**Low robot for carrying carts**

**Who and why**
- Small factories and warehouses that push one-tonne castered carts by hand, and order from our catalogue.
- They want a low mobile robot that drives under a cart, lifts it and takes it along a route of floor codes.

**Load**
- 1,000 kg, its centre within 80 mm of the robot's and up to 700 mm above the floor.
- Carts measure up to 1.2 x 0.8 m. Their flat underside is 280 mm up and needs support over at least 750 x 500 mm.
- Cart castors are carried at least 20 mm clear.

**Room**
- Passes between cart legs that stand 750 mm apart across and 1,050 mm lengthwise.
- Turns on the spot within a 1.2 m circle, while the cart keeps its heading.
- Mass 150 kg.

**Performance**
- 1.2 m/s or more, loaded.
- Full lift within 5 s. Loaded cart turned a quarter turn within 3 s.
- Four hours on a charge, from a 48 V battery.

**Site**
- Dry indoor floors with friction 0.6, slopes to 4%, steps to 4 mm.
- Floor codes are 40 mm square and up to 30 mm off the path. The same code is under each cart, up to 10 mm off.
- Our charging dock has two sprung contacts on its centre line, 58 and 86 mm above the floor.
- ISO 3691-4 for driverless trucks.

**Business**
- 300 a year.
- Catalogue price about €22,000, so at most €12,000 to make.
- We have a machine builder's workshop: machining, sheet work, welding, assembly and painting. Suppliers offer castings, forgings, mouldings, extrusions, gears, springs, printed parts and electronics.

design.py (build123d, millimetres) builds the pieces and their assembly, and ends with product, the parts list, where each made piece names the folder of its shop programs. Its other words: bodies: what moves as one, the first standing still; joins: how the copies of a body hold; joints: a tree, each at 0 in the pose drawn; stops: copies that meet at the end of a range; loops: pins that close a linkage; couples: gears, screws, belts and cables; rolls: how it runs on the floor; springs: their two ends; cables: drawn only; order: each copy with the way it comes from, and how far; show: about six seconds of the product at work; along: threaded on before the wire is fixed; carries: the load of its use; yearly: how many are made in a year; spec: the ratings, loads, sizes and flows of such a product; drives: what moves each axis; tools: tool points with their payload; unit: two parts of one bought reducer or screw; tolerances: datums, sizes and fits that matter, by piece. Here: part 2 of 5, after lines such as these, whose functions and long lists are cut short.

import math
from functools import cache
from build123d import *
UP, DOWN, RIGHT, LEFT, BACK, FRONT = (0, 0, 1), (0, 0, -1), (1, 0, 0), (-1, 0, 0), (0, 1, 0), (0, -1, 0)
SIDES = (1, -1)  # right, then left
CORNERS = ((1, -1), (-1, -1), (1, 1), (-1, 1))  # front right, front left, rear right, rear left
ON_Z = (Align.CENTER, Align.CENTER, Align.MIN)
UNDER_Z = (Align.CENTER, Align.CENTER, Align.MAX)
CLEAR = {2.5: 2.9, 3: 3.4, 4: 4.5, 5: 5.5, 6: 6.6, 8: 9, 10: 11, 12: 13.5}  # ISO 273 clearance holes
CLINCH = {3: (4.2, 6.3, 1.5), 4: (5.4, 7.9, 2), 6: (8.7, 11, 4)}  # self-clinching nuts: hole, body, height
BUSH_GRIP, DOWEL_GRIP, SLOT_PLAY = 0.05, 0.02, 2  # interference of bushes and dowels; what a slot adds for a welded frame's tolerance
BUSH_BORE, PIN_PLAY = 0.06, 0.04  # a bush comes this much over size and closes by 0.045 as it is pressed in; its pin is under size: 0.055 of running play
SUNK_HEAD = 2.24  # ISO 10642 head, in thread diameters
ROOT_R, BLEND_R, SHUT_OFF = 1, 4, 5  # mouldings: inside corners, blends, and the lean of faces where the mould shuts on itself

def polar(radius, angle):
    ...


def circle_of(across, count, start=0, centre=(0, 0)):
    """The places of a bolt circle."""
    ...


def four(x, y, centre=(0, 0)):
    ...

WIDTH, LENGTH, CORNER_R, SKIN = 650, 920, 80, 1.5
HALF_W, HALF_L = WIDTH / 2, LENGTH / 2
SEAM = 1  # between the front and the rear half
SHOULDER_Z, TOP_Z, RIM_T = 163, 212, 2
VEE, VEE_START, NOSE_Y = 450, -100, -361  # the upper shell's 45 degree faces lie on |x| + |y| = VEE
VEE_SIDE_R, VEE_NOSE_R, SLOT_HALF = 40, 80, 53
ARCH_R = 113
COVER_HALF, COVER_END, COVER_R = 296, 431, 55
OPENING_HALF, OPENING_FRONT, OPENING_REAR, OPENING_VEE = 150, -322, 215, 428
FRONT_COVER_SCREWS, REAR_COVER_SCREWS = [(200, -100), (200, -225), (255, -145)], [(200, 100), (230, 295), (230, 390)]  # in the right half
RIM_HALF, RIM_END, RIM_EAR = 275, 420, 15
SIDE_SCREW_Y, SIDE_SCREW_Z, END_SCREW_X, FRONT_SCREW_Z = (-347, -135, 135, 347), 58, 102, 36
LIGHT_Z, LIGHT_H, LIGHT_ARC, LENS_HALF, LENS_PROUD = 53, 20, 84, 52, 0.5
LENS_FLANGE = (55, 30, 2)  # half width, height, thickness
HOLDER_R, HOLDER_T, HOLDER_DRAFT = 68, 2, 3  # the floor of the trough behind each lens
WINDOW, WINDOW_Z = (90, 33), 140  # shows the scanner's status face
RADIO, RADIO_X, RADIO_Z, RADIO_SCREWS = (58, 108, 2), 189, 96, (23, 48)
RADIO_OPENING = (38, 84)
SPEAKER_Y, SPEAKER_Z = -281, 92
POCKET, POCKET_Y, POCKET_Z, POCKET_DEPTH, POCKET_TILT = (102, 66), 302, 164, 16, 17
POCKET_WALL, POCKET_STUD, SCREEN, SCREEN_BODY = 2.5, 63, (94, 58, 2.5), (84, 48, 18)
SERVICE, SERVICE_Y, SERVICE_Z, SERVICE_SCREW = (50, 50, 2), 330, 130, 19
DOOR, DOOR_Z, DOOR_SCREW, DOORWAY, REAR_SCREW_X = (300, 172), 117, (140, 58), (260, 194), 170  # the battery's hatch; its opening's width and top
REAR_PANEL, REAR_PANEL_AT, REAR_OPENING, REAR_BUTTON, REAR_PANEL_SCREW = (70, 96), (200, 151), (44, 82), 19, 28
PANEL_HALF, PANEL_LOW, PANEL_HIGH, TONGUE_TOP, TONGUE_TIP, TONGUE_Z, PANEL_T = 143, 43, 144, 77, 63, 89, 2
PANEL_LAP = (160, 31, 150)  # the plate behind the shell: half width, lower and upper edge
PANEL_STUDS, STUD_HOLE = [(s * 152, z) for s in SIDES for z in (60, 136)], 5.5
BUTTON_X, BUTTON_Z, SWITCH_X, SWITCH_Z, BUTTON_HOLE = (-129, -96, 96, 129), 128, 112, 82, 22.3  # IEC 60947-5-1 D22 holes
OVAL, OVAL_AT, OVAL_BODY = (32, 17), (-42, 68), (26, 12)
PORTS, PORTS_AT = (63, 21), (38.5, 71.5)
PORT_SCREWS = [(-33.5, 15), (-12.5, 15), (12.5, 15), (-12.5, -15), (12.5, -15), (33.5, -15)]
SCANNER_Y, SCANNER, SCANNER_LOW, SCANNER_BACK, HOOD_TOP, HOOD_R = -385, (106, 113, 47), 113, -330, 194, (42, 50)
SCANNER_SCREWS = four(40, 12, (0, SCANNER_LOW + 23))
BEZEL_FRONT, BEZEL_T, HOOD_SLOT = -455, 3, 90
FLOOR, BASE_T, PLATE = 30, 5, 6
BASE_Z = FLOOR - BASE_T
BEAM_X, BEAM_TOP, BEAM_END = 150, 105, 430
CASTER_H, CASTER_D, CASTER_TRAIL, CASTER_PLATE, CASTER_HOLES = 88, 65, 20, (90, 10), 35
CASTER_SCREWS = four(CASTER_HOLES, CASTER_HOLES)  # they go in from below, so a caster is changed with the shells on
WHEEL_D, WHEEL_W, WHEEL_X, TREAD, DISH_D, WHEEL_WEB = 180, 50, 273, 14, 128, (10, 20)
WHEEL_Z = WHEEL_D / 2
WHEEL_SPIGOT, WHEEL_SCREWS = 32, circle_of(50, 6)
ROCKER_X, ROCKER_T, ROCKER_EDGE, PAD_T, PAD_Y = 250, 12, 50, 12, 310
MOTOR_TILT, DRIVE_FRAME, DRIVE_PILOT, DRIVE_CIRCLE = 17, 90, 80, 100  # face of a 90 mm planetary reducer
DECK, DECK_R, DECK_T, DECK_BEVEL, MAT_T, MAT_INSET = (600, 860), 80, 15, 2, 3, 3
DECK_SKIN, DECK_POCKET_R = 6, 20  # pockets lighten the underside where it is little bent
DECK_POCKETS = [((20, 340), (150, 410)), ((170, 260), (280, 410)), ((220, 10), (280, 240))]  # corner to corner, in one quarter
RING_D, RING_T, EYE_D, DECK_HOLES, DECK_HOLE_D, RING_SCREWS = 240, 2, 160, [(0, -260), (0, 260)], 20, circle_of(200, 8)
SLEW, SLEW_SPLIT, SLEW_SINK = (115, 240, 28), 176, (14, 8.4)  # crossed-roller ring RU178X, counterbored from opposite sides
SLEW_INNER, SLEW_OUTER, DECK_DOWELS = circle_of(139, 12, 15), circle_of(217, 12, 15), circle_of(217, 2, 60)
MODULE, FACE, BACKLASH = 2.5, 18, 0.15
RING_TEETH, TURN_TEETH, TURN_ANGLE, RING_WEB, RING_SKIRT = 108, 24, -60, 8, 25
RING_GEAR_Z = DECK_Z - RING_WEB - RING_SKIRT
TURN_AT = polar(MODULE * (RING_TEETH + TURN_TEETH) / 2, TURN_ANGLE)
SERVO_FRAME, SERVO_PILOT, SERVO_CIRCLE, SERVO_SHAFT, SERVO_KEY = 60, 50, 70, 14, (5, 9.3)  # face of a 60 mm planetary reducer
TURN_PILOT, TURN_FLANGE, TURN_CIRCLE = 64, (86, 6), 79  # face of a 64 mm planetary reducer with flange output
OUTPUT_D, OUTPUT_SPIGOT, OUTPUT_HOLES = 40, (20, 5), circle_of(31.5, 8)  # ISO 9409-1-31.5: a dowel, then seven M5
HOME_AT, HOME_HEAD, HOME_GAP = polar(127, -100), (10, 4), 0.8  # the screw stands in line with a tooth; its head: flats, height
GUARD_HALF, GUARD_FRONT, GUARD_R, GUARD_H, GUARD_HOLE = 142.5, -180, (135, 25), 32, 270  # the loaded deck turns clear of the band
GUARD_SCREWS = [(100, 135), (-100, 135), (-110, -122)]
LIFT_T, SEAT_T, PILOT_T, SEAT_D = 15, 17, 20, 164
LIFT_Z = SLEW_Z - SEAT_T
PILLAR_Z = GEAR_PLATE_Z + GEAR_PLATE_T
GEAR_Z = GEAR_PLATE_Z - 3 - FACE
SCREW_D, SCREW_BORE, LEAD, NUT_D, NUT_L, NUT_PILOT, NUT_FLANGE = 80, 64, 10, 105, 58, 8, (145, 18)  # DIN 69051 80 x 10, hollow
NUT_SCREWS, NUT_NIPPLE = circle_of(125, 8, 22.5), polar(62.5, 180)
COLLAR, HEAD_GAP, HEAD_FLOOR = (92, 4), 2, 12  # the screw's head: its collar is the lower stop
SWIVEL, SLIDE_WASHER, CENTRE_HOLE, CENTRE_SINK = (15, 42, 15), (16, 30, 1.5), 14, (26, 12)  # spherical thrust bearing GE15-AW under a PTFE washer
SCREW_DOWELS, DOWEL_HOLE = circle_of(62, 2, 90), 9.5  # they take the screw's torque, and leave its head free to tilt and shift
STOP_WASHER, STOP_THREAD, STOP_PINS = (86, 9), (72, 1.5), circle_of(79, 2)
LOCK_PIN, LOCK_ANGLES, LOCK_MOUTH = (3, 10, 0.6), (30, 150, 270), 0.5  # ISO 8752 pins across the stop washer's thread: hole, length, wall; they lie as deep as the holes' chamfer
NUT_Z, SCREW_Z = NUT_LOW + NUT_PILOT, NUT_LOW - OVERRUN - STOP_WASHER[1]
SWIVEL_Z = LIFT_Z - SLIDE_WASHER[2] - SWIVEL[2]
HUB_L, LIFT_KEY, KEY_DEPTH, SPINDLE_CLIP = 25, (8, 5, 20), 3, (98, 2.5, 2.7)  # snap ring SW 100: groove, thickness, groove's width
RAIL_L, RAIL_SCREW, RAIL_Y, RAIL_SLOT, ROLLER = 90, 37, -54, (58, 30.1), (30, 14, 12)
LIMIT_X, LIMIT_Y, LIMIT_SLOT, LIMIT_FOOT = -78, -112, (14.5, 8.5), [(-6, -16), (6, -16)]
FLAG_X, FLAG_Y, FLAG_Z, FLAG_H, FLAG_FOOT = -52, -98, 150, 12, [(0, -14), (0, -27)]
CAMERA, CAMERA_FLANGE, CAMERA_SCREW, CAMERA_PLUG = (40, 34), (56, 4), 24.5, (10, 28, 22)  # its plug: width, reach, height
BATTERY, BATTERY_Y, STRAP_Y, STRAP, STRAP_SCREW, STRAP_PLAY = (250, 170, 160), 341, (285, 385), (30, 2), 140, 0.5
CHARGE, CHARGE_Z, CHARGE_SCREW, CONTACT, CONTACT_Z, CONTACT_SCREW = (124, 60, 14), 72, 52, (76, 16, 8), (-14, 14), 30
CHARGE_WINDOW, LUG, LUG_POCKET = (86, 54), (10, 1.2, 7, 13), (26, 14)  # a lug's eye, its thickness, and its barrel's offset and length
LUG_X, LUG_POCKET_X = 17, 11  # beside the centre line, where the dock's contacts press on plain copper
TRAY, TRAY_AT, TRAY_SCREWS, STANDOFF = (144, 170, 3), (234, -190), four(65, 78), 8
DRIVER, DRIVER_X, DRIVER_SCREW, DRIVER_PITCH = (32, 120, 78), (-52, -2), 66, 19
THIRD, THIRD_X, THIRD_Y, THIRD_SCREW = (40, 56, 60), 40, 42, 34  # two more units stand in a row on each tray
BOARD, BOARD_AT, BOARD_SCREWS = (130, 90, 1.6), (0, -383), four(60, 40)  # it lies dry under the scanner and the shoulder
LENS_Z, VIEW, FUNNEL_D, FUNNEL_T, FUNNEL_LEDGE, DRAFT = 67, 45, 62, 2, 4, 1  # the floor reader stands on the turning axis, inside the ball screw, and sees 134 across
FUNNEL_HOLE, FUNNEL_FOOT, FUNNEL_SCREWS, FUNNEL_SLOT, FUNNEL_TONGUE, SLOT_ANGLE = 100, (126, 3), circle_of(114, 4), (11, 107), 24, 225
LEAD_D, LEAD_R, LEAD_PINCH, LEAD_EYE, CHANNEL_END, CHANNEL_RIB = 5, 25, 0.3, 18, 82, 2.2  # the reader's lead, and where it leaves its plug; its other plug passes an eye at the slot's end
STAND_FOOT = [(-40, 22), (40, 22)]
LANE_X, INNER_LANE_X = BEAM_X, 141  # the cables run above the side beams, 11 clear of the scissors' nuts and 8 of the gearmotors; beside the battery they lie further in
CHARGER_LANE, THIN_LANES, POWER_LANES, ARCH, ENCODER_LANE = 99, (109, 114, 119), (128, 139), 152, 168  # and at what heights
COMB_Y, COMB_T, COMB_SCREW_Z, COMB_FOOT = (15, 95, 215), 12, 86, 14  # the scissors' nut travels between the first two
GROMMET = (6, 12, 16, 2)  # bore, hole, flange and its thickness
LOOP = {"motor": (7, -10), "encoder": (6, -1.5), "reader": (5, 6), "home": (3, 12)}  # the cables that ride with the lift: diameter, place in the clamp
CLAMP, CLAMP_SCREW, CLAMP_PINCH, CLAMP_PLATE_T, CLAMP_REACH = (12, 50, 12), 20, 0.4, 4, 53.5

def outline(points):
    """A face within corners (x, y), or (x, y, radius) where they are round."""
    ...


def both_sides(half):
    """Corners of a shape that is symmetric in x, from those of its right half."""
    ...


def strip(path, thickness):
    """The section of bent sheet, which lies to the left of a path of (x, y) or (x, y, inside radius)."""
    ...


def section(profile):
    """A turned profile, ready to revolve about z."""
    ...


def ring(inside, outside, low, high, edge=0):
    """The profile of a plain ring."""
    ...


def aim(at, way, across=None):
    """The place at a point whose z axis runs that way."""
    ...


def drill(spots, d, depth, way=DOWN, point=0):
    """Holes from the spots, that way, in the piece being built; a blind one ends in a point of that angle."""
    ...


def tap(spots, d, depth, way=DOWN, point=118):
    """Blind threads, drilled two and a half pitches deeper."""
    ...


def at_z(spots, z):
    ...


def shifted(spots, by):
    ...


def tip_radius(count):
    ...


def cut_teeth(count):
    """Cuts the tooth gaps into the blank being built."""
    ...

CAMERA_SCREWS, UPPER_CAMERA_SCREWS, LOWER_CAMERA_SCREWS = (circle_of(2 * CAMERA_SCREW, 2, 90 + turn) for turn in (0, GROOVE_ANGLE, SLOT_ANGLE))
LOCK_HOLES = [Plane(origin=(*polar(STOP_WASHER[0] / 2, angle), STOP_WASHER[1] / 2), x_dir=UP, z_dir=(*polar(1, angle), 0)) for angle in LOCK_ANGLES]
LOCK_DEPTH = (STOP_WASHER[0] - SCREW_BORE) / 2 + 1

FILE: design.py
def make_limit_flag():
    low, reach = FLAG_Z - LIFT_Z, LIMIT_X - FLAG_X - 8
    with BuildPart() as part:
        with BuildSketch(Plane.YZ):
            add(strip([(0, low), (0, 0, 2), (-34, 0)], 2))
        extrude(amount=8, both=True)
        with BuildSketch(Plane.XZ):
            add(outline([(0, low), (0, low + FLAG_H), (reach, low + FLAG_H, 2), (reach, low, 2)]))
        extrude(amount=2)
        drill(at_z(FLAG_FOOT, 0), CLEAR[4], 2)
    return part.part


# ---- Turntable
RING_H, HOME_THREAD = RING_SKIRT + RING_WEB, 10
RING_GEAR = [(SLEW[1] / 2 + 0.02, 0, 0.8), (tip_radius(RING_TEETH), 0), (tip_radius(RING_TEETH), FACE), (128, FACE, 1), (128, RING_H, 1), (SLEW_SPLIT / 2 + 4, RING_H, 0.5), (SLEW_SPLIT / 2 + 4, RING_SKIRT, 0.5), (SLEW[1] / 2 + 0.02, RING_SKIRT)]


def make_ring_gear():
    with BuildPart() as part:
        revolve(section(RING_GEAR), Axis.Z)
        cut_teeth(RING_TEETH)
        drill(at_z(SLEW_OUTER, RING_H), CLEAR[8], RING_WEB)
        drill(at_z(DECK_DOWELS, RING_H), 6 - DOWEL_GRIP, RING_WEB)
        tap([(*HOME_AT, 0)], 6, HOME_THREAD, UP)
    return part.part


GUARD_LOBE = [(15, -GUARD_HALF, 20), (TURN_AT[0] - 24, GUARD_FRONT, GUARD_R[1]), (TURN_AT[0] + 28, GUARD_FRONT, GUARD_R[1]), (GUARD_HALF, TURN_AT[1] + 30, GUARD_R[1])]  # round the pinion
GUARD_NIPPLE = (TURN_AT[0], GUARD_FRONT, RING_GEAR_Z + FACE / 2 - LIFT_Z - LIFT_T - SKIN)


def make_guard_floor():
    lobe = [(x, y, r + SKIN * (1 if k else 0)) for k, (x, y, r) in enumerate(GUARD_LOBE)]
    with BuildPart() as part:
        with BuildSketch():
            add(outline([*lobe, (GUARD_HALF, GUARD_HALF + 8, 25), (-GUARD_HALF, GUARD_HALF + 8, 25), (-GUARD_HALF, -GUARD_HALF, 25)]))
            Circle(GUARD_HOLE / 2, mode=Mode.SUBTRACT)
            with Locations(TURN_AT):
                Circle(OUTPUT_D / 2 + 2, mode=Mode.SUBTRACT)
        extrude(amount=SKIN)
        drill(at_z(GUARD_SCREWS, SKIN), CLEAR[4], SKIN)
    return part.part


def make_guard_band():  # keeps fingers out of the ring gear and its pinion; the seam is on the right
    wide, seam = GUARD_R[0], TURN_AT[1] / 2
    corners = [(GUARD_HALF, GUARD_HALF, wide), (-GUARD_HALF, GUARD_HALF, wide), (-GUARD_HALF, -GUARD_HALF, wide), *GUARD_LOBE]
    with BuildPart() as part:
        extrude(strip([(GUARD_HALF, seam), *corners, (GUARD_HALF, seam - SEAM)], SKIN), GUARD_H, UP)
        drill([GUARD_NIPPLE], CLINCH[6][0], SKIN, BACK)
    return part.part


def deck_pockets():
    """The pockets' outlines; each corner one follows the deck's corner."""
    return [outline([(sx * x, sy * y, DECK_R - DECK_POCKET_R if (x, y) == DECK_POCKETS[1][1] else DECK_POCKET_R) for x, y in ((x0, y0), (x1, y0), (x1, y1), (x0, y1))])
            for sx, sy in CORNERS for (x0, y0), (x1, y1) in DECK_POCKETS]


def make_deck():
    with BuildPart() as part:
        with BuildSketch():
            RectangleRounded(*DECK, DECK_R)
            Circle(EYE_D / 2, mode=Mode.SUBTRACT)
            with Locations(*DECK_HOLES):
                Circle(DECK_HOLE_D / 2, mode=Mode.SUBTRACT)
        extrude(amount=DECK_T)
        chamfer(part.faces().sort_by(Axis.Z)[-1].outer_wire().edges(), DECK_BEVEL)
        extrude(deck_pockets(), DECK_T - DECK_SKIN, UP, mode=Mode.SUBTRACT)
        for d, spots in ((8, SLEW_OUTER), (6, DECK_DOWELS), (3, RING_SCREWS)):
            drill(at_z(spots, DECK_T), d, DECK_T)
    return part.part


def make_deck_mat():
    with BuildPart() as part:
        with BuildSketch():
            RectangleRounded(DECK[0] - 2 * MAT_INSET, DECK[1] - 2 * MAT_INSET, DECK_R - MAT_INSET)
            Circle(RING_D / 2 + 0.5, mode=Mode.SUBTRACT)
            with Locations(*DECK_HOLES):
                Circle(DECK_HOLE_D / 2, mode=Mode.SUBTRACT)
        extrude(amount=MAT_T)
    return part.part


def make_deck_ring():
    with BuildPart() as part:
        with BuildSketch():
            Circle(RING_D / 2)
            Circle(EYE_D / 2, mode=Mode.SUBTRACT)
        extrude(amount=RING_T)
        with Locations(*at_z(RING_SCREWS, RING_T)):
            CounterSinkHole(CLEAR[3] / 2, 3 * SUNK_HEAD / 2, counter_sink_angle=90)
    return part.part


# ---- Shells: each is built where it stands in x and y, the upper walls and top covers from z = 0
WALL_TOP = TOP_Z - RIM_T
FRONT_FACE, REAR_FACE = Plane.XZ.offset(HALF_L), Plane.XZ.offset(-HALF_L)
RIGHT_FACE, LEFT_FACE = Plane.YZ.offset(HALF_W), Plane.YZ.offset(-HALF_W)
RADIO_SPOTS = [spot for s in SIDES for spot in four(*RADIO_SCREWS, (s * RADIO_X, RADIO_Z))]
SERVICE_SPOTS = [(SERVICE_Y, SERVICE_Z + s * SERVICE_SCREW) for s in SIDES]
DOOR_SPOTS, REAR_PANEL_SCREWS = four(*DOOR_SCREW, (0, DOOR_Z)), [(s * REAR_PANEL_SCREW, 0) for s in SIDES]
LIGHTS = [Pos(sx * (HALF_W - CORNER_R), sy * (HALF_L - CORNER_R), LIGHT_Z) * Rot(0, 0, math.degrees(math.atan2(sy, sx))) for sx, sy in CORNERS]


def wall(end):
    """The band round the front (-1) or the rear (1), with its wheel arches, light slots and side screw holes."""
    path = [(end * HALF_W, end * SEAM / 2), (end * HALF_W, end * HALF_L, CORNER_R - SKIN), (-end * HALF_W, end * HALF_L, CORNER_R - SKIN), (-end * HALF_W, end * SEAM / 2)]
    slot = outline([(0, 0), polar(2 * CORNER_R, -LIGHT_ARC / 2), polar(2 * CORNER_R, LIGHT_ARC / 2)])
    with BuildPart() as part:
        extrude(Pos(0, 0, FLOOR) * strip(path, SKIN), WALL_TOP - FLOOR, UP)
        with BuildSketch(Plane.YZ):
            with Locations((0, WHEEL_Z)):
                Circle(ARCH_R)
                Rectangle(2 * ARCH_R, WHEEL_Z, align=(Align.CENTER, Align.MAX))
            with Locations(*[(y, SIDE_SCREW_Z) for y in SIDE_SCREW_Y]):
                SlotOverall(CLEAR[5] + SLOT_PLAY, CLEAR[5])
        extrude(amount=WIDTH, both=True, mode=Mode.SUBTRACT)
        for place in LIGHTS:
            extrude(place * slot, LIGHT_H / 2, UP, both=True, mode=Mode.SUBTRACT)
    return part.part


def make_front_wall():
    with BuildPart() as part:
        add(wall(-1))
        with Locations((0, VEE_START, SHOULDER_Z - SKIN)):
            Box(2 * WIDTH, LENGTH, TOP_Z, align=(Align.CENTER, Align.MAX, Align.MIN), mode=Mode.SUBTRACT)
        with BuildSketch(FRONT_FACE):
            add(outline(both_sides([(PANEL_HALF, PANEL_LOW, 3), (PANEL_HALF, PANEL_HIGH, 3), (TONGUE_TOP, PANEL_HIGH, 3), (TONGUE_TIP, TONGUE_Z, 4)])))
            with Locations((0, WINDOW_Z)):
                SlotOverall(*WINDOW)
            with Locations(*[(s * RADIO_X, RADIO_Z) for s in SIDES]):
                RectangleRounded(*RADIO_OPENING, 5)
            with Locations(*RADIO_SPOTS):
                Circle(CLINCH[3][0] / 2)
            with Locations(*[(s * END_SCREW_X, FRONT_SCREW_Z) for s in SIDES]):
                SlotOverall(CLEAR[4] + SLOT_PLAY, CLEAR[4])
        extrude(amount=-SKIN, mode=Mode.SUBTRACT)
        with BuildSketch(RIGHT_FACE):
            with Locations((SPEAKER_Y, SPEAKER_Z), *circle_of(18, 6, 30, (SPEAKER_Y, SPEAKER_Z)), *circle_of(36, 12, 0, (SPEAKER_Y, SPEAKER_Z))):
                Circle(1.6)
        extrude(amount=-SKIN, mode=Mode.SUBTRACT)
    return part.part


def make_rear_wall():
    with BuildPart() as part:
        add(wall(1))
        with BuildSketch(REAR_FACE):
            RectangleRounded(DOORWAY[0], 2 * DOORWAY[1], 3)
            with Locations(REAR_PANEL_AT):
                RectangleRounded(*REAR_OPENING, 3)
            with Locations(*shifted(REAR_PANEL_SCREWS, REAR_PANEL_AT)):
                Circle(CLEAR[3] / 2)
            with Locations(*DOOR_SPOTS):
                Circle(CLINCH[4][0] / 2)
            with Locations(*[(s * REAR_SCREW_X, SIDE_SCREW_Z) for s in SIDES]):
                SlotOverall(CLEAR[5] + SLOT_PLAY, CLEAR[5])
        extrude(amount=SKIN, mode=Mode.SUBTRACT)
        with BuildSketch(RIGHT_FACE):
            with Locations((POCKET_Y, POCKET_Z)):
                RectangleRounded(*POCKET, 2)
        extrude(amount=-SKIN, mode=Mode.SUBTRACT)
        with BuildSketch(LEFT_FACE):
            with Locations((SERVICE_Y, SERVICE_Z)):
                RectangleRounded(36, 26, 4)  # inspection opening
            with Locations(*SERVICE_SPOTS):
                Circle(CLINCH[3][0] / 2)
        extrude(amount=SKIN, mode=Mode.SUBTRACT)
    return part.part


def make_shoulder():
    lap = 12  # under the upper wall
    hood = [(HOOD_SLOT / 2, NOSE_Y + lap), (HOOD_SLOT / 2, SCANNER_Y - HOOD_SLOT / 2, HOOD_SLOT / 2)]
    inner = [(HALF_W - lap, VEE_START), (HALF_W - lap, HALF_W - VEE + 5, 20), (VEE + NOSE_Y - 5, NOSE_Y + lap, 40)]
    with BuildPart() as part:
        with BuildSketch(Plane.XY.offset(SHOULDER_Z - SKIN)):
            add(outline(both_sides([(HALF_W, -HALF_L, CORNER_R), (HALF_W, VEE_START), *inner, *hood])))
        extrude(amount=SKIN)
    return part.part


def make_upper_wall():  # the right one; turned over, it is the left one
    with BuildPart() as part:
        with BuildSketch():
            add(strip([(SLOT_HALF, NOSE_Y), (VEE + NOSE_Y, NOSE_Y, VEE_NOSE_R - SKIN), (HALF_W, HALF_W - VEE, VEE_SIDE_R - SKIN), (HALF_W, VEE_START)], SKIN))
        extrude(amount=WALL_TOP - SHOULDER_Z)
    return part.part


def cover_spots(rows):
    return [(s * x, y) for x, y in rows for s in SIDES]


def make_front_rim():
    (ear_x, ear_y), (_, last_y) = shifted(FRONT_COVER_SCREWS[:2], (-RIM_EAR, RIM_EAR))
    outer = [(VEE + NOSE_Y, NOSE_Y, VEE_NOSE_R), (HALF_W, HALF_W - VEE, VEE_SIDE_R), (HALF_W, -SEAM / 2)]
    inner = [(RIM_HALF, -SEAM / 2), (RIM_HALF, ear_y, 10), (ear_x, ear_y, 10), (ear_x, last_y, 20), (OPENING_HALF + 1, OPENING_HALF - OPENING_VEE, 5), (OPENING_VEE + OPENING_FRONT, OPENING_FRONT - 1, 10)]
    with BuildPart() as part:
        with BuildSketch(Plane.XY.offset(WALL_TOP)):
            add(outline(both_sides(outer + inner)))
        extrude(amount=RIM_T)
        drill(at_z(cover_spots(FRONT_COVER_SCREWS), TOP_Z), CLINCH[4][0], RIM_T)
    return part.part


def make_rear_rim():
    (ear_x, ear_y), corner = shifted(REAR_COVER_SCREWS[:2], (-RIM_EAR, -RIM_EAR))
    ear = [(RIM_HALF, ear_y, 10), (ear_x, ear_y, 10), (ear_x, ear_y + 2 * RIM_EAR, 10), (RIM_HALF, ear_y + 2 * RIM_EAR, 10)]
    inner = [(RIM_HALF, SEAM / 2), *ear, (RIM_HALF, corner[1], 10), (*corner, 10), (corner[0], RIM_END, 10)]
    with BuildPart() as part:
        with BuildSketch(Plane.XY.offset(WALL_TOP)):
            add(outline(both_sides([(HALF_W, HALF_L, CORNER_R), (HALF_W, SEAM / 2), *inner])))
        extrude(amount=RIM_T)
        drill(at_z(cover_spots(REAR_COVER_SCREWS), TOP_Z), CLINCH[4][0], RIM_T)
    return part.part


def top_cover(half, rows):
    with BuildPart() as part:
        extrude(outline(both_sides(half)), SKIN, UP)
        drill(at_z(cover_spots(rows), SKIN), CLEAR[4], SKIN)
    return part.part


def make_front_cover():
    outer = [(VEE + NOSE_Y - 0.5, NOSE_Y + 1, VEE_NOSE_R), (COVER_HALF, COVER_HALF - VEE + 1.5, 20), (COVER_HALF, -SEAM / 2, 1)]
    return top_cover([*outer, (OPENING_HALF, -SEAM / 2, 1), (OPENING_HALF, OPENING_HALF - OPENING_VEE, 10), (OPENING_VEE + OPENING_FRONT, OPENING_FRONT, 10)], FRONT_COVER_SCREWS)


def make_rear_cover():
    return top_cover([(COVER_HALF, COVER_END, COVER_R), (COVER_HALF, SEAM / 2, 1), (OPENING_HALF, SEAM / 2, 1), (OPENING_HALF, OPENING_REAR, 20)], REAR_COVER_SCREWS)

def make_control_panel():  # lies face up, with its y along the robot's z
    half, low, high = PANEL_LAP
    with BuildPart() as part:
        with BuildSketch():
            add(outline(both_sides([(half, low, 3), (half, high, 3), (TONGUE_TIP - 7, high, 3), (TONGUE_TIP - 7, TONGUE_Z + 16, 5)])))
            for d, spots in ((BUTTON_HOLE, [*[(x, BUTTON_Z) for x in BUTTON_X], *[(s * SWITCH_X, SWITCH_Z) for s in SIDES]]), (STUD_HOLE, PANEL_STUDS),
                             (CLEAR[2.5], shifted(PORT_SCREWS, PORTS_AT))):
                with Locations(*spots):
                    Circle(d / 2, mode=Mode.SUBTRACT)
            with Locations(*[(s * END_SCREW_X, FRONT_SCREW_Z) for s in SIDES]):
                SlotOverall(CLEAR[4] + SLOT_PLAY, CLEAR[4], mode=Mode.SUBTRACT)
            with Locations(OVAL_AT):
                SlotOverall(OVAL_BODY[0] + 0.2, OVAL_BODY[1] + 0.2, mode=Mode.SUBTRACT)
            with Locations(PORTS_AT):
                RectangleRounded(PORTS[0] + 0.6, PORTS[1] + 0.6, 0.5, mode=Mode.SUBTRACT)
        extrude(amount=-PANEL_T)
    return part.part


def make_rear_panel():  # lies face up
    with BuildPart() as part:
        with BuildSketch():
            RectangleRounded(*REAR_PANEL, 3)
            with Locations(*[(0, s * REAR_BUTTON) for s in SIDES]):
                Circle(BUTTON_HOLE / 2, mode=Mode.SUBTRACT)
        extrude(amount=-PANEL_T)
        drill(at_z(REAR_PANEL_SCREWS, 0), CLINCH[3][0], PANEL_T)
    return part.part


def make_battery_hatch():  # it carries the charge contacts
    with BuildPart() as part:
        with BuildSketch():
            with Locations((0, DOOR_Z)):
                RectangleRounded(*DOOR, 8)
            with Locations((0, CHARGE_Z)):
                RectangleRounded(*CHARGE_WINDOW, 4, mode=Mode.SUBTRACT)
        extrude(amount=SKIN)
        drill(at_z(DOOR_SPOTS, SKIN), CLEAR[4], SKIN)
        drill(at_z(shifted(CHARGE_SCREWS, (0, CHARGE_Z)), SKIN), CLEAR[5], SKIN)
    return part.part


def small_plate(size, radius, screws):
    with BuildPart() as part:
        with BuildSketch():
            RectangleRounded(*size[:2], radius)
        extrude(amount=size[2])
        if screws:
            drill(at_z(screws, size[2]), CLEAR[3], size[2])
    return part.part


def make_radio_window():
    return small_plate(RADIO, 4, four(*RADIO_SCREWS))


def make_service_cover():
    return small_plate(SERVICE, 4, [(0, s * SERVICE_SCREW) for s in SIDES])


def make_scanner_bezel():
    with BuildPart() as part:
        with BuildSketch():
            add(outline(both_sides([(SLOT_HALF - 0.5, BEZEL_FRONT, 8), (SLOT_HALF - 0.5, NOSE_Y + 8), (HOOD_SLOT / 2, NOSE_Y + 8), (HOOD_SLOT / 2, SCANNER_Y - HOOD_SLOT / 2, HOOD_SLOT / 2)])))
        extrude(amount=BEZEL_T)
    return part.part


LENS_BACK = CORNER_R - SKIN - LENS_FLANGE[2]


def make_light_lens():  # about the centre of the shell's corner, facing +x
    with BuildPart() as part:
        revolve(section(ring(2 * LENS_BACK, 2 * (CORNER_R + LENS_PROUD), 0.2 - LIGHT_H / 2, LIGHT_H / 2 - 0.2)), Axis.Z)
        Box(WIDTH, 2 * LENS_HALF, LIGHT_H, align=(Align.MIN, Align.CENTER, Align.CENTER), mode=Mode.INTERSECT)
        revolve(section(ring(2 * LENS_BACK, 2 * (CORNER_R - SKIN), -LENS_FLANGE[1] / 2, LENS_FLANGE[1] / 2)), Axis.Z)
        Box(WIDTH, 2 * LENS_FLANGE[0], LENS_FLANGE[1], align=(Align.MIN, Align.CENTER, Align.CENTER), mode=Mode.INTERSECT)
    return part.part


def trough(wall):
    """The room behind the lens, or its outside with that wall; it narrows toward -x."""
    floor, half, corner = HOLDER_R - wall, LENS_FLANGE[1] / 2 - HOLDER_T + wall, ROOT_R + wall
    lean, mouth = math.tan(math.radians(HOLDER_DRAFT)), math.sqrt(LENS_BACK ** 2 - LENS_HALF ** 2)
    low, ends = half - lean * (LENS_BACK - floor), [(x, LENS_HALF + lean * (x - mouth)) for x in (0, CORNER_R)]
    with BuildPart() as part:
        revolve(Plane.XZ * outline([(floor, -low, corner), (LENS_BACK, -half), (LENS_BACK, half), (floor, low, corner)]), Axis.Z)
        extrude(outline([*ends, *[(x, -y) for x, y in ends[::-1]]]), LENS_FLANGE[1], both=True, mode=Mode.INTERSECT)
    return part.part


def make_light_holder():  # carries the strip with its lamps toward the lens, and reflects their light; the leads leave by its open ends
    with BuildPart() as part:
        add(trough(HOLDER_T))
        add(trough(0), mode=Mode.SUBTRACT)
    return part.part


SCREEN_PLANE = Plane(origin=(-POCKET_DEPTH, 0, 0), x_dir=BACK, z_dir=(math.cos(math.radians(POCKET_TILT)), 0, math.sin(math.radians(POCKET_TILT))))


def make_display_pocket():  # its mouth is at x = 0
    def wedge(more):
        half, deep, lean = POCKET[1] / 2 + more, POCKET_DEPTH + more / math.cos(math.radians(POCKET_TILT)), math.tan(math.radians(POCKET_TILT))
        return Plane.XZ * outline([(0, -half), (0, half), (-deep - lean * half, half), (-deep + lean * half, -half)])

    with BuildPart() as part:
        extrude(wedge(POCKET_WALL), POCKET[0] / 2 + POCKET_WALL, both=True)
        with BuildSketch(Plane.YZ):
            RectangleRounded(2 * POCKET_STUD + 14, POCKET[1] + 2 * POCKET_WALL + 6, 6)
        extrude(amount=-POCKET_WALL)
        extrude(wedge(0), POCKET[0] / 2, both=True, mode=Mode.SUBTRACT)
        with BuildSketch(SCREEN_PLANE):
            Rectangle(SCREEN_BODY[0] + 0.4, SCREEN_BODY[1] + 0.4)
        extrude(amount=-2 * POCKET_WALL, mode=Mode.SUBTRACT)
        drill([(0, s * POCKET_STUD, 0) for s in SIDES], STUD_HOLE, POCKET_WALL, LEFT)
    return part.part


# ---- Carriers of the electrics
def make_scanner_stand():  # black, and tall enough to close the slot behind the scanner
    with BuildPart() as part:
        with BuildSketch(Plane.YZ):
            add(strip([(0, WALL_TOP - 2 - FLOOR), (0, 0, 3), (32, 0)], 3))
        extrude(amount=62, both=True)
        drill(at_z(STAND_FOOT, 3), CLEAR[5], 3)
        with BuildSketch(Plane.XZ):
            with Locations(*shifted(SCANNER_SCREWS, (0, -FLOOR))):
                SlotOverall(CLEAR[5] + 2, CLEAR[5], rotation=90)  # to level the scan
            with Locations((0, 48)):
                RectangleRounded(84, 56, 12)
        extrude(amount=-3, mode=Mode.SUBTRACT)
    return part.part


FUNNEL_TOP, FUNNEL_LOW, FUNNEL_BORE = LENS_Z + CAMERA[1] - CAMERA_FLANGE[1], BASE_Z - FUNNEL_FOOT[1], FUNNEL_D / 2 - FUNNEL_T
LEAN, TAPER = math.tan(math.radians(VIEW)), math.tan(math.radians(DRAFT))
LEDGE_Z, READER_EYE, FUNNEL_SKIN = FUNNEL_TOP - FUNNEL_LEDGE, CAMERA[0] / 2 + 0.4, FUNNEL_T / math.cos(math.radians(VIEW))
LEAD_SIDE, NOTCH_Z = Plane(origin=(0, 0, 0), x_dir=(*polar(1, SLOT_ANGLE), 0), z_dir=UP), LENS_Z + CAMERA[1] - CAMERA_PLUG[2] - 1


def view_z(radius, beyond=0.0):
    """The height at which the reader's cone of view, widened by so much, has that radius."""
    return LENS_Z - (radius - beyond) / LEAN


def funnel(wall, low, high):
    """The funnel's room, or its outside with that wall. Its neck has a flat on the lead's side, which leaves the lead room in the ball screw's bore."""
    beyond, back = FUNNEL_SKIN * wall / FUNNEL_T, Rot(0, 0, SLOT_ANGLE + 180)
    neck, flat, throat = FUNNEL_BORE + wall, READER_EYE + wall, view_z(FUNNEL_BORE + wall, beyond)
    foot = throat - FUNNEL_T
    with BuildPart() as part:
        revolve(back * section([(0, foot), *[(neck - TAPER * (z - throat), z) for z in (foot, high)], (0, high)]), Axis.Z)
        split(bisect_by=Plane(origin=(*polar(flat, SLOT_ANGLE), LEDGE_Z), z_dir=(*polar(1, SLOT_ANGLE), TAPER)), keep=Keep.BOTTOM)
        fillet(part.edges().filter_by_position(Axis.Z, throat, high - FUNNEL_T).filter_by(GeomType.LINE, reverse=True), BLEND_R + wall)
        fillet(part.faces().sort_by(Axis.Z)[-1].edges(), ROOT_R + wall)
        revolve(back * section([(0, low), (beyond + LEAN * (LENS_Z - low), low), (CAMERA[0] / 4, view_z(CAMERA[0] / 4, beyond)), (0, view_z(CAMERA[0] / 4, beyond))]), Axis.Z)
        fillet(part.edges(Select.NEW), ROOT_R + FUNNEL_T - wall)
    return part.part


def plug_notch():
    """The room of the open notch for the reader's plug."""
    half, high = (CAMERA_PLUG[0] + 1) / 2, CAMERA_PLUG[2]
    with BuildPart() as part:
        flanks = both_sides([(half, NOTCH_Z, ROOT_R), (half + high * math.tan(math.radians(SHUT_OFF)), NOTCH_Z + high)])
        extrude(LEAD_SIDE * (Plane.YZ * outline(flanks)), FUNNEL_D / 2, LEAD_SIDE.x_dir)
    return part.part


def lead_ribs():
    """The two ribs that hold the reader's lead, from the tongue up the cone to the neck."""
    gap, crest, proud, top = (LEAD_D - LEAD_PINCH) / 2, LEAD_R + 3, FUNNEL_SKIN * (1 + LEAD_D / FUNNEL_T), view_z(READER_EYE) + 16
    side = [(0, BASE_Z - 1), (CHANNEL_END + 1, BASE_Z - 1), (CHANNEL_END, FLOOR), (proud + LEAN * (LENS_Z - FLOOR), FLOOR, BLEND_R), (crest, view_z(crest, proud), BLEND_R), (READER_EYE, top), (0, top)]
    ribs = [[(s * (gap + TAPER * (z - BASE_Z) + k * (CHANNEL_RIB - 2 * TAPER * (z - BASE_Z))), z) for k, z in ((0, FUNNEL_LOW), (1, FUNNEL_LOW), (1, NOTCH_Z), (0, NOTCH_Z))] for s in SIDES]
    with BuildPart() as part:
        extrude(LEAD_SIDE * (Plane.XZ * outline(side)), FUNNEL_SLOT[0], both=True)
        extrude([LEAD_SIDE * (Plane.YZ * outline(rib)) for rib in ribs], FUNNEL_SLOT[1], LEAD_SIDE.x_dir, mode=Mode.INTERSECT)
    return part.part


def make_reader_stand():  # a funnel that goes in from below. The lead is pressed in between two ribs on its outside, out of the reader's sight; a tongue covers the slot in the base
    with BuildPart() as part:
        with BuildSketch(LEAD_SIDE.offset(FUNNEL_LOW)) as foot:
            Circle(FUNNEL_FOOT[0] / 2)
            Rectangle(FUNNEL_SLOT[1] + LEAD_EYE, FUNNEL_TONGUE, align=(Align.MIN, Align.CENTER))
            fillet(foot.vertices().group_by(Axis.X)[0], BLEND_R)
        extrude(amount=FUNNEL_FOOT[1])
        add(funnel(FUNNEL_T, BASE_Z, FUNNEL_TOP))
        fillet(part.faces().filter_by(Plane.XY).sort_by(Axis.Z)[1].inner_wires()[0].edges(), ROOT_R)
        add(lead_ribs())
        fillet(part.edges(Select.NEW), ROOT_R)
        add(funnel(0, FUNNEL_LOW, LEDGE_Z), mode=Mode.SUBTRACT)
        revolve(section([(0, LEDGE_Z), (READER_EYE - 0.2, LEDGE_Z), (READER_EYE - 0.1, FUNNEL_TOP), (0, FUNNEL_TOP)]), Axis.Z, mode=Mode.SUBTRACT)
        add(plug_notch(), mode=Mode.SUBTRACT)
        drill(at_z(LOWER_CAMERA_SCREWS, FUNNEL_TOP), 4, FUNNEL_LEDGE)
        drill(at_z(FUNNEL_SCREWS, BASE_Z), CLEAR[4], FUNNEL_FOOT[1])
    return part.part


TRAY_THREADS = [(x, y + s * reach) for x, y, reach in (*[(x, 0, DRIVER_SCREW) for x in DRIVER_X], *[(THIRD_X, k * THIRD_Y, THIRD_SCREW) for k in SIDES]) for s in SIDES]


def make_driver_tray():
    with BuildPart() as part:
        with BuildSketch():
            RectangleRounded(*TRAY[:2], 5)
        extrude(amount=TRAY[2])
        drill(at_z(TRAY_SCREWS, TRAY[2]), CLEAR[4], TRAY[2])
        drill(at_z(TRAY_THREADS, TRAY[2]), CLINCH[4][0], TRAY[2])
    return part.part


def make_cable_comb():  # hangs on a side beam; its back faces the scissors, and all cables but the charger's snap in from the other side
    back, outer, low, top, thin = BEAM_X - COMB_FOOT, LANE_X + 7, COMB_SCREW_Z - 7, ENCODER_LANE + 8, 4.6
    slot = [(BEAM_X, BEAM_TOP), (LANE_X - thin / 2, BEAM_TOP + thin / 2), *[(LANE_X + s * thin / 2, THIN_LANES[2] + thin / 2, 2) for s in (-1, 1)], (LANE_X + thin / 2, BEAM_TOP + 3.6), (outer, BEAM_TOP + 3.6, 1)]
    with BuildPart() as part:
        with BuildSketch(Plane.XZ):
            add(outline([(back, low, 2), (BEAM_X, low), *slot, (outer, top, 2), (back + 4, top, 4), (back, POWER_LANES[0])]))
            for x, z, d, edge in (*[(LANE_X, z, 8, outer) for z in (*POWER_LANES, ARCH)], (LANE_X, ENCODER_LANE, 6, outer), (INNER_LANE_X, CHARGER_LANE, 6, back)):
                with Locations((x, z)):
                    Circle(d / 2 + 0.2, mode=Mode.SUBTRACT)
                with Locations((edge, z)):
                    Rectangle(2 * abs(edge - x), 0.7 * d, mode=Mode.SUBTRACT)
        extrude(amount=COMB_T / 2, both=True)
        drill([(back, 0, COMB_SCREW_Z)], 5, COMB_FOOT, RIGHT)
    return part.part


CLAMP_SCREWS = [(0, s * CLAMP_SCREW, 0) for s in SIDES]


def make_cable_clamp():  # its two screws pinch the four cables against the clamp plate
    with BuildPart() as part:
        with BuildSketch():
            Rectangle(*CLAMP[:2], align=(Align.MIN, Align.CENTER))
            for d, y in LOOP.values():
                with Locations((0, y)):
                    SlotOverall(2 * (d - CLAMP_PINCH), d, mode=Mode.SUBTRACT)
        extrude(amount=CLAMP[2] / 2, both=True)
        drill(CLAMP_SCREWS, CLEAR[4], CLAMP[0], RIGHT)
    return part.part


def make_clamp_plate():  # one hangs from the lift plate's edge, one stands on the side beam
    with BuildPart() as part:
        with BuildSketch(Plane.YZ):
            with Locations((0, CLAMP_REACH / 2)):
                RectangleRounded(CLAMP[1] + 4, CLAMP_REACH + 15, 4)
        extrude(amount=-CLAMP_PLATE_T)
        with Locations(*[aim((x, y, CLAMP_REACH), RIGHT) for x, y, _ in CLAMP_SCREWS]):
            CounterSinkHole(CLEAR[4] / 2, 4 * SUNK_HEAD / 2, counter_sink_angle=90)
        drill(CLAMP_SCREWS, 4, CLAMP_PLATE_T, LEFT)
    return part.part


def make_battery_strap():  # the battery slides in under it
    half, high, toe = BATTERY[0] / 2 + STRAP_PLAY, BATTERY[2] + STRAP_PLAY, BEAM_X - 3
    with BuildPart() as part:
        with BuildSketch(Plane.XZ):
            add(strip([(-toe, 0), (-half, 0, 2), (-half, high, 2), (half, high, 2), (half, 0, 2), (toe, 0)], STRAP[1]))
        extrude(amount=STRAP[0] / 2, both=True)
        drill([(s * STRAP_SCREW, 0, STRAP[1]) for s in SIDES], CLEAR[5], STRAP[1])
    return part.part


CONTACT_SCREWS = [(s * CONTACT_SCREW, y) for y in CONTACT_Z for s in SIDES]
CHARGE_SCREWS = [(s * CHARGE_SCREW, 0) for s in SIDES]


def make_charge_block():  # each lead's lug lies on its contact, in a window: no current passes a joint that plastic holds
    with BuildPart() as part:
        Box(*CHARGE, align=ON_Z)
        with BuildSketch():
            with Locations(*[(-LUG_POCKET_X, y) for y in CONTACT_Z]):
                SlotOverall(*LUG_POCKET)
        extrude(amount=CHARGE[2], mode=Mode.SUBTRACT)
        drill(at_z(CONTACT_SCREWS + CHARGE_SCREWS, CHARGE[2]), CLEAR[5], CHARGE[2])
    return part.part


def make_charge_contact():
    with BuildPart() as part:
        Box(*CONTACT, align=ON_Z)
        drill([(x, 0, CONTACT[2]) for x in (-CONTACT_SCREW, -LUG_X, CONTACT_SCREW)], 5, CONTACT[2])
    return part.part


def make_safety_board():
    with BuildPart() as part:
        Box(*BOARD, align=ON_Z)
        drill(at_z(BOARD_SCREWS, BOARD[2]), 3.2, BOARD[2])
    return part.part


# ---- Standard parts
CAP_HEAD = {3: (5.5, 2.5), 4: (7, 3), 5: (8.5, 4), 6: (10, 5), 8: (13, 6), 10: (16, 8), 12: (18, 10)}  # ISO 4762: head, key
LOW_HEAD = {2.5: (5, 1.5), 3: (5.7, 2), 4: (7.6, 2.5), 5: (9.5, 3), 8: (14, 5), 10: (17.5, 6)}  # ISO 7380: head, key; ISO 10642 takes the same keys
SCREWS = {
    "Front caster screw": ("ISO4762", 8, 16), "Rear caster screw": ("ISO4762", 8, 20), "Reducer screw": ("ISO4762", 8, 25), "Wheel screw": ("ISO4762", 8, 20),
    "Axle screw": ("ISO4762", 10, 25), "Spring screw": ("ISO7380", 10, 20), "Pillar screw": ("ISO4762", 6, 40), "Lift motor screw": ("ISO4762", 5, 16),
    "Turn motor screw": ("ISO4762", 4, 16), "Pinion screw": ("ISO4762", 5, 25), "Ball nut screw": ("ISO4762", 12, 30),
    "Lower guide screw": ("ISO4762", 8, 25), "Upper guide screw": ("ISO4762", 8, 20), "Gear plate screw": ("ISO4762", 8, 30), "Skirt screw": ("ISO7380", 4, 10),
    "Flag screw": ("ISO7380", 4, 10), "Limit bracket screw": ("ISO7380", 4, 10), "Reader screw": ("ISO4762", 3, 10), "Slewing screw": ("ISO4762", 8, 35),
    "Deck screw": ("ISO4762", 8, 40), "Ring screw": ("ISO10642", 3, 10), "Shell screw": ("ISO7380", 5, 8), "Front screw": ("ISO7380", 4, 8),
    "Cover screw": ("ISO7380", 4, 6), "Window screw": ("ISO7380", 3, 6), "Port screw": ("ISO7380", 2.5, 6), "Bumper screw": ("ISO7380", 4, 8),
    "Chain screw": ("ISO7380", 4, 8), "Tray screw": ("ISO4762", 4, 8), "Driver screw": ("ISO4762", 4, 8), "Board screw": ("ISO4762", 3, 6),
    "Controller screw": ("ISO4762", 4, 8), "Reader stand screw": ("ISO7380", 4, 8), "Scanner stand screw": ("ISO4762", 5, 8), "Scanner screw": ("ISO4762", 5, 10),
    "Strap screw": ("ISO4762", 5, 8), "Charge block screw": ("ISO7380", 5, 25), "Contact screw": ("ISO4762", 5, 20), "Spring seat screw": ("ISO4762", 6, 8),
    "Guard screw": ("ISO7380", 4, 10), "Hatch screw": ("ISO7380", 4, 8), "Comb screw": ("ISO7380", 5, 16),
    "Battery screw": ("ISO4762", 5, 8), "Battery hatch screw": ("ISO7380", 4, 8), "Lug screw": ("ISO4762", 5, 8), "Safety screw": ("ISO4762", 4, 12),
    "Socket screw": ("ISO4762", 4, 8), "Clamp screw": ("ISO7380", 4, 16), "Clamp plate screw": ("ISO10642", 4, 10),
}


def hexagon(flats):
    return outline(circle_of(flats / math.cos(math.radians(30)), 6))


@cache
def screw(standard, d, length):
    across, key = (CAP_HEAD if standard == "ISO4762" else LOW_HEAD)[d]
    r, sunk = across / 2, d * SUNK_HEAD / 2
    head = {"ISO4762": [(d / 2, 0), (r, 0), (r, d, d / 10), (0, d)],
            "ISO7380": [(d / 2, 0), (r, 0), (r, 0.1 * d), (0.8 * r, 0.35 * d), (0.45 * r, 0.55 * d), (0, 0.55 * d)],
            "ISO10642": [(d / 2, d / 2 - sunk), (sunk, 0), (0, 0)]}[standard]
    with BuildPart() as part:
        revolve(section([(0, -length), (d / 2, -length, d / 10), *head]), Axis.Z)
        extrude(Pos(0, 0, head[-1][1]) * hexagon(key), 0.4 * d, DOWN, mode=Mode.SUBTRACT)
    return part.part


def screws(name, spots, way):
    """Screws that bear on the spots, with their heads facing that way."""
    return [aim(spot, way) * screw(*SCREWS[name]) for spot in spots]


@cache
def nut(d, flats, high):
    with BuildPart() as part:
        extrude(hexagon(flats), high, UP)
        drill([(0, 0, high)], d, high)
    return part.part


def turned(profile):
    with BuildPart() as part:
        revolve(section(profile), Axis.Z)
    return part.part


@cache
def washer(inside, outside, high):
    return turned(ring(inside, outside, 0, high))


@cache
def dowel(d, length):
    return turned([(0, 0), (d / 2, 0, d / 10), (d / 2, length, d / 10), (0, length)])


def make_spring_pin():  # as it sits, closed from 3.3 across by its hole; its slit faces +x
    hole, length, wall = LOCK_PIN
    with BuildPart() as part:
        Cylinder((hole + DOWEL_GRIP) / 2, length, align=UNDER_Z)
        chamfer(part.edges().filter_by(GeomType.CIRCLE), wall / 2)
        Cylinder(hole / 2 - wall, length, align=UNDER_Z, mode=Mode.SUBTRACT)
        Box(hole, wall / 2, length, align=(Align.MIN, Align.CENTER, Align.MAX), mode=Mode.SUBTRACT)
    return part.part


@cache
def flanged_bush(inside, seat, length, flange, flange_t):
    bore, r = (inside + BUSH_BORE) / 2, (seat + BUSH_GRIP) / 2
    return turned([(bore, flange_t - length), (r, flange_t - length, 0.4), (r, 0), (flange / 2, 0), (flange / 2, flange_t), (bore, flange_t, 0.3)])


@cache
def clinch_nut(d):
    hole, body, high = CLINCH[d]
    return turned([(d / 2, -0.9), (hole / 2, -0.9), (hole / 2, 0), (body / 2, 0), (body / 2, high), (d / 2, high)])


@cache
def lock_nut(d, flats, body, high):  # ISO 7040
    with BuildPart() as part:
        add(nut(d, flats, body))
        revolve(section([(d / 2, body), (0.47 * flats, body), (0.47 * flats, high, 0.07 * flats), (d / 2, high)]), Axis.Z)
    return part.part


def make_home_screw():  # ISO 4017 M6 x 8
    with BuildPart() as part:
        extrude(hexagon(HOME_HEAD[0]), HOME_HEAD[1], UP)
        revolve(section([(0, -8), (3, -8, 0.6), (3, 0), (0, 0)]), Axis.Z)
    return part.part


def make_grommet():
    bore, hole, flange, t = GROMMET
    return turned([(bore / 2, -t), (hole / 2 - 0.5, -t), (hole / 2 + 1, 0), (hole / 2, 0), (hole / 2, BASE_T), (flange / 2, BASE_T), (flange / 2, BASE_T + t, 0.8), (bore / 2, BASE_T + t)])


@cache
def circlip(groove, outside, thickness=1):
    with BuildPart() as part:
        revolve(section(ring(groove, outside, 0, thickness)), Axis.Z, 335)
    return part.part


@cache
def post(d, flats):
    with BuildPart() as part:
        extrude(hexagon(flats), STANDOFF, UP)
        Cylinder(d / 2, BASE_T, align=UNDER_Z)
        drill([(0, 0, STANDOFF)], d, 6.5)
    return part.part


NIPPLE_THREAD = 5


def make_grease_nipple():  # DIN 71412 B, M6; it leans toward +x
    with BuildPart() as part:
        extrude(hexagon(9), 8, UP)
        Cylinder(3, NIPPLE_THREAD, align=UNDER_Z)
        with Locations(aim((0, 0, 6), (1, 0, 1))):
            Cylinder(2.5, 8, align=ON_Z)
            with Locations((0, 0, 9)):
                Sphere(3.25)
    return part.part


def make_cable_lug():  # a right-angle ring lug
    eye, t, offset, length = LUG
    with BuildPart() as part:
        with BuildSketch():
            with Locations((offset / 2, 0)):
                SlotCenterToCenter(offset, eye)
            Circle(2.65, mode=Mode.SUBTRACT)
        extrude(amount=t)
        with Locations((offset + 1.5, 0, 0)):
            Cylinder(3, length, align=ON_Z)
    return part.part


def make_lift_key():
    with BuildPart() as part:
        with BuildSketch(Plane.YZ):
            SlotOverall(LIFT_KEY[2], LIFT_KEY[0], rotation=90)
        extrude(amount=LIFT_KEY[1])
    return part.part


SCREW_L, SWIVEL_SEAT = LIFT_Z - HEAD_GAP - SCREW_Z, SWIVEL_Z - SCREW_Z


def make_ball_screw():  # its ball track is left out
    foot, collar = STOP_WASHER[1], SCREW_L - COLLAR[1]
    outside = [(STOP_THREAD[0] / 2, 0, 0.8), (STOP_THREAD[0] / 2, foot), (SCREW_D / 2, foot, 0.5), (SCREW_D / 2, collar), (COLLAR[0] / 2, collar), (COLLAR[0] / 2, SCREW_L, 0.5)]
    inside = [(SWIVEL[1] / 2, SCREW_L, 0.5), (SWIVEL[1] / 2, SWIVEL_SEAT), (5, SWIVEL_SEAT), (5, SWIVEL_SEAT - HEAD_FLOOR), (SCREW_BORE / 2, SWIVEL_SEAT - HEAD_FLOOR), (SCREW_BORE / 2, 0, 0.8)]
    with BuildPart() as part:
        revolve(section(outside + inside), Axis.Z)
        drill(at_z(SCREW_DOWELS, SCREW_L), 8 - DOWEL_GRIP, 12)
        with Locations(*LOCK_HOLES):
            Hole(LOCK_PIN[0] / 2, LOCK_DEPTH)  # drilled at assembly through the tightened stop washer; the foot is annealed, as for its thread
    return part.part


def make_ball_nut():
    bore, (flange, t), top = SCREW_D / 2 + 0.05, NUT_FLANGE, NUT_L - NUT_PILOT
    with BuildPart() as part:
        revolve(section([(bore, -NUT_PILOT), (NUT_D / 2 - 0.02, -NUT_PILOT, 1), (NUT_D / 2 - 0.02, 0), (flange / 2, 0), (flange / 2, t, 0.5), (NUT_D / 2, t), (NUT_D / 2, top, 1), (bore, top)]), Axis.Z)
        drill(at_z(NUT_SCREWS, t), CLEAR[12], t)
        drill([(*NUT_NIPPLE, t)], 6, 8)
    return part.part


def make_swivel_bearing():  # its two washers are drawn as one
    bore, outside, high = SWIVEL
    return turned([(bore / 2 + 4, 0), (outside / 2, 0, 0.6), (outside / 2, 10), (outside / 2 - 1.5, 11), (outside / 2 - 1.5, high, 0.6), (bore / 2, high), (bore / 2, 4)])


def slewing_race(r):
    return [(r, 0), (r, SLEW[2] / 2 - 4), (r + 4, SLEW[2] / 2), (r, SLEW[2] / 2 + 4), (r, SLEW[2])]


def make_slewing_inner():
    with BuildPart() as part:
        revolve(section([(SLEW[0] / 2, 0, 0.8), *slewing_race(SLEW_SPLIT / 2 - 0.05), (SLEW[0] / 2, SLEW[2], 0.8)]), Axis.Z)
        drill(at_z(SLEW_INNER, SLEW[2]), CLEAR[8], SLEW[2])
        drill(at_z(SLEW_INNER, SLEW[2]), *SLEW_SINK)
        drill([(0, SLEW[0] / 2 - 1, SLEW[2] / 2)], 6, 9, BACK)  # grease way
    return part.part


def make_slewing_outer():
    with BuildPart() as part:
        revolve(section([(SLEW[1] / 2, 0, 1), *slewing_race(SLEW_SPLIT / 2), (SLEW[1] / 2, SLEW[2], 1)]), Axis.Z)
        drill(at_z(SLEW_OUTER, 0), CLEAR[8], SLEW[2], UP)
        drill(at_z(SLEW_OUTER, 0), *SLEW_SINK, UP)
    return part.part


FOLLOWER_STUD = 25


def make_cam_follower():  # its roller is drawn as one with the stud
    d, wide, stud = ROLLER
    return turned([(0, -FOLLOWER_STUD), (stud / 2, -FOLLOWER_STUD, 0.6), (stud / 2, 0), (10.5, 0), (10.5, 1), (d / 2, 1, 0.5), (d / 2, 1 + wide, 0.5), (0, 1 + wide)])


# ISO 7379: shoulder and its length, thread and its length, head and its height, key
CROSS_PIN, CENTRE_SCREW = (20, 30.25, 16, 22, 30, 14, 10), (12, 25.25, 10, 16, 18, 9, 6)


def shoulder_screw(d, length, core, reach, head, high, key):
    r = (d - PIN_PLAY) / 2
    with BuildPart() as part:
        revolve(section([(0, -length - reach), (core / 2, -length - reach, 0.8), (core / 2, -length), (r, -length), (r, 0), (head / 2, 0), (head / 2, high, 0.8), (0, high)]), Axis.Z)
        extrude(Pos(0, 0, high) * hexagon(key), 0.6 * high, DOWN, mode=Mode.SUBTRACT)
    return part.part


def make_weld_stud():  # ISO 13918 PT
    return turned([(0, 0), (2.25, 0), (2.25, 0.8), (1.5, 0.8), (1.5, 8, 0.3), (0, 8)])


# ---- Gearmotors: the mounting face is at z = 0 and the shaft points to +z
def frame(size):
    """The square section of a servo, with its corners cut off."""
    half, cut = size / 2, size / 10
    return outline([(half, cut - half), (half, half - cut), (half - cut, half), (cut - half, half), (-half, half - cut), (-half, cut - half), (cut - half, -half), (half - cut, -half)])


DRIVE_DEPTH, DRIVE_NECK, DRIVE_LENGTH, DRIVE_PLUG = 88, 80, 228, (172, -96)
DRIVE_FLANGE = WHEEL_X + WHEEL_WEB[0] - ROCKER_X


def make_wheel_reducer():
    with BuildPart() as part:
        extrude(frame(DRIVE_FRAME), DRIVE_DEPTH, DOWN)
        extrude(Plane.YZ * Pos(0, -DRIVE_DEPTH / 2) * frame(80), DRIVE_NECK, RIGHT)
        Cylinder(DRIVE_PILOT / 2 - 0.02, 10, align=ON_Z)
        drill([(0, 0, 10)], 50.1, 30)
        drill(at_z(circle_of(DRIVE_CIRCLE, 4, 45), 0), 8, 16)
    return part.part


def make_wheel_motor():
    with BuildPart() as part:
        extrude(Plane.YZ.offset(DRIVE_NECK) * Pos(0, -DRIVE_DEPTH / 2) * frame(80), DRIVE_LENGTH - DRIVE_NECK - 22, RIGHT)
        with Locations(aim((DRIVE_LENGTH, 0, -DRIVE_DEPTH / 2), LEFT)):
            Cylinder(36, 22, align=ON_Z)  # encoder
        with Locations((DRIVE_PLUG[0], 0, -DRIVE_DEPTH / 2 - 40)):
            Box(28, 40, 20, align=(Align.MIN, Align.CENTER, Align.MAX))  # plugs
    return part.part


def make_wheel_flange():
    with BuildPart() as part:
        revolve(section([(0, -20), (25, -20), (25, 10.2), (33, 10.2), (33, DRIVE_FLANGE, 0.5), (WHEEL_SPIGOT / 2 - 0.02, DRIVE_FLANGE), (WHEEL_SPIGOT / 2 - 0.02, DRIVE_FLANGE + 8, 1), (0, DRIVE_FLANGE + 8)]), Axis.Z)
        drill(at_z(WHEEL_SCREWS, DRIVE_FLANGE), 8, 14)
    return part.part


SERVO_SCREWS, SERVO_L, LIFT_REDUCER_L, TURN_REDUCER_L = circle_of(SERVO_CIRCLE, 4, 45), 104, 50, 112
TURN_AXIS, TURN_NECK = SERVO_FRAME / 2 - TURN_REDUCER_L, 50


def make_lift_reducer():
    with BuildPart() as part:
        extrude(frame(SERVO_FRAME), LIFT_REDUCER_L, DOWN)
        Cylinder(SERVO_PILOT / 2 - 0.02, 3, align=ON_Z)
        drill([(0, 0, 3)], 17.1, 23)
        drill(at_z(SERVO_SCREWS, 0), 5, 12)
    return part.part


def make_lift_motor():
    with BuildPart() as part:
        extrude(Pos(0, 0, -LIFT_REDUCER_L) * frame(SERVO_FRAME), 70, DOWN)
        with Locations((0, 0, -LIFT_REDUCER_L - 70)):
            Cylinder(34, SERVO_L - 70, align=UNDER_Z)  # brake and encoder
        with Locations((-SERVO_FRAME / 2, 0, -LIFT_REDUCER_L - 50)):
            Box(12, 36, 24, align=(Align.MAX, Align.CENTER, Align.CENTER))  # plugs
    return part.part

def make_lift_motor_cap():
    with BuildPart() as part:
        revolve(section([(0, 0), (36, 0), (36, 3, 0.8), (16, 3), (14, 5), (0, 5)]), Axis.Z)
        with Locations(*at_z(circle_of(56, 6), 3)):
            Cylinder(3.5, 4, align=ON_Z)
    return part.part


TURN_SCREWS, OUTPUT_Z, OUTPUT_THREAD = circle_of(TURN_CIRCLE, 8, 22.5), RING_GEAR_Z - LIFT_Z, 8


def make_turn_reducer():
    with BuildPart() as part:
        Cylinder(TURN_FLANGE[0] / 2, TURN_FLANGE[1], align=UNDER_Z)
        Cylinder(TURN_PILOT / 2, TURN_REDUCER_L - SERVO_FRAME, align=UNDER_Z)
        extrude(Pos(0, 0, TURN_AXIS) * frame(SERVO_FRAME), SERVO_FRAME / 2, UP, both=True)
        extrude(Plane.XZ * Pos(0, TURN_AXIS) * frame(SERVO_FRAME - 2), TURN_NECK, FRONT)
        Cylinder(TURN_PILOT / 2 - 0.02, LIFT_T - 1, align=ON_Z)
        drill([(0, 0, LIFT_T)], OUTPUT_D + 0.1, 2 * LIFT_T)
        drill(at_z(TURN_SCREWS, 0), 4, TURN_FLANGE[1])
    return part.part


def make_turn_motor_shaft():  # the reducer's output flange
    with BuildPart() as part:
        revolve(section([(0, -LIFT_T), (OUTPUT_D / 2, -LIFT_T), (OUTPUT_D / 2, OUTPUT_Z, 0.5), (OUTPUT_SPIGOT[0] / 2, OUTPUT_Z, 0.5), (OUTPUT_SPIGOT[0] / 2, OUTPUT_Z - 8), (0, OUTPUT_Z - 8)]), Axis.Z)
        drill(at_z(OUTPUT_HOLES[:1], OUTPUT_Z), 5.02, 7)
        drill(at_z(OUTPUT_HOLES[1:], OUTPUT_Z), 5, OUTPUT_THREAD)
    return part.part


def make_turn_motor():
    with BuildPart() as part:
        extrude(Plane.XZ.offset(TURN_NECK) * Pos(0, TURN_AXIS) * frame(SERVO_FRAME), SERVO_L, FRONT)
        with Locations((0, -TURN_NECK - 26, TURN_AXIS + SERVO_FRAME / 2)):
            Box(24, 36, 12, align=ON_Z)  # plugs
    return part.part


def make_lift_motor_shaft():  # the reducer's output, with its key and a DIN 471 groove
    shoulder = PILLAR_Z - GEAR_Z - FACE
    top, r = shoulder + FACE, SERVO_SHAFT / 2 - 0.01
    with BuildPart() as part:
        revolve(section([(0, -20), (8.5, -20), (8.5, shoulder), (r, shoulder), (r, top), (6.7, top), (6.7, top + 1.1), (r, top + 1.1), (r, top + 2.5, 0.4), (0, top + 2.5)]), Axis.Z)
        with Locations((0, 0, shoulder + 1)):
            Box(SERVO_KEY[1] - 0.3, SERVO_KEY[0] - 0.03, FACE - 2, align=(Align.MIN, Align.CENTER, Align.MIN))
    return part.part


# ---- Casters: twin wheels
def make_caster_plate():
    with BuildPart() as part:
        with BuildSketch(Plane.XY.offset(CASTER_H)):
            RectangleRounded(CASTER_PLATE[0], CASTER_PLATE[0], 10)
        extrude(amount=-CASTER_PLATE[1])
        drill(at_z(CASTER_SCREWS, CASTER_H), CLEAR[8], CASTER_PLATE[1])
        drill([(0, 0, CASTER_H - CASTER_PLATE[1])], 50.1, 8, UP)
    return part.part


def make_caster_fork():
    under, axle = CASTER_H - CASTER_PLATE[1], CASTER_D / 2
    with BuildPart() as part:
        revolve(section([(0, under - 10), (36, under - 10, 2), (36, under), (25, under), (25, under + 8), (0, under + 8)]), Axis.Z)
        with BuildSketch(Plane.YZ):
            add(outline([(-30, under - 9), (CASTER_TRAIL - 12, axle - 14, 10), (CASTER_TRAIL + 16, axle - 14, 12), (32, under - 9)]))
            with Locations((CASTER_TRAIL, axle)):
                Circle(7.55, mode=Mode.SUBTRACT)
        extrude(amount=5.9, both=True)
    return part.part


def make_caster_wheel():
    half = [(0, -26), (CASTER_D / 2, -26, 2), (CASTER_D / 2, -6, 2), (7.5, -6)]
    return turned(half + [(r, -z, *c) for r, z, *c in half[::-1]])
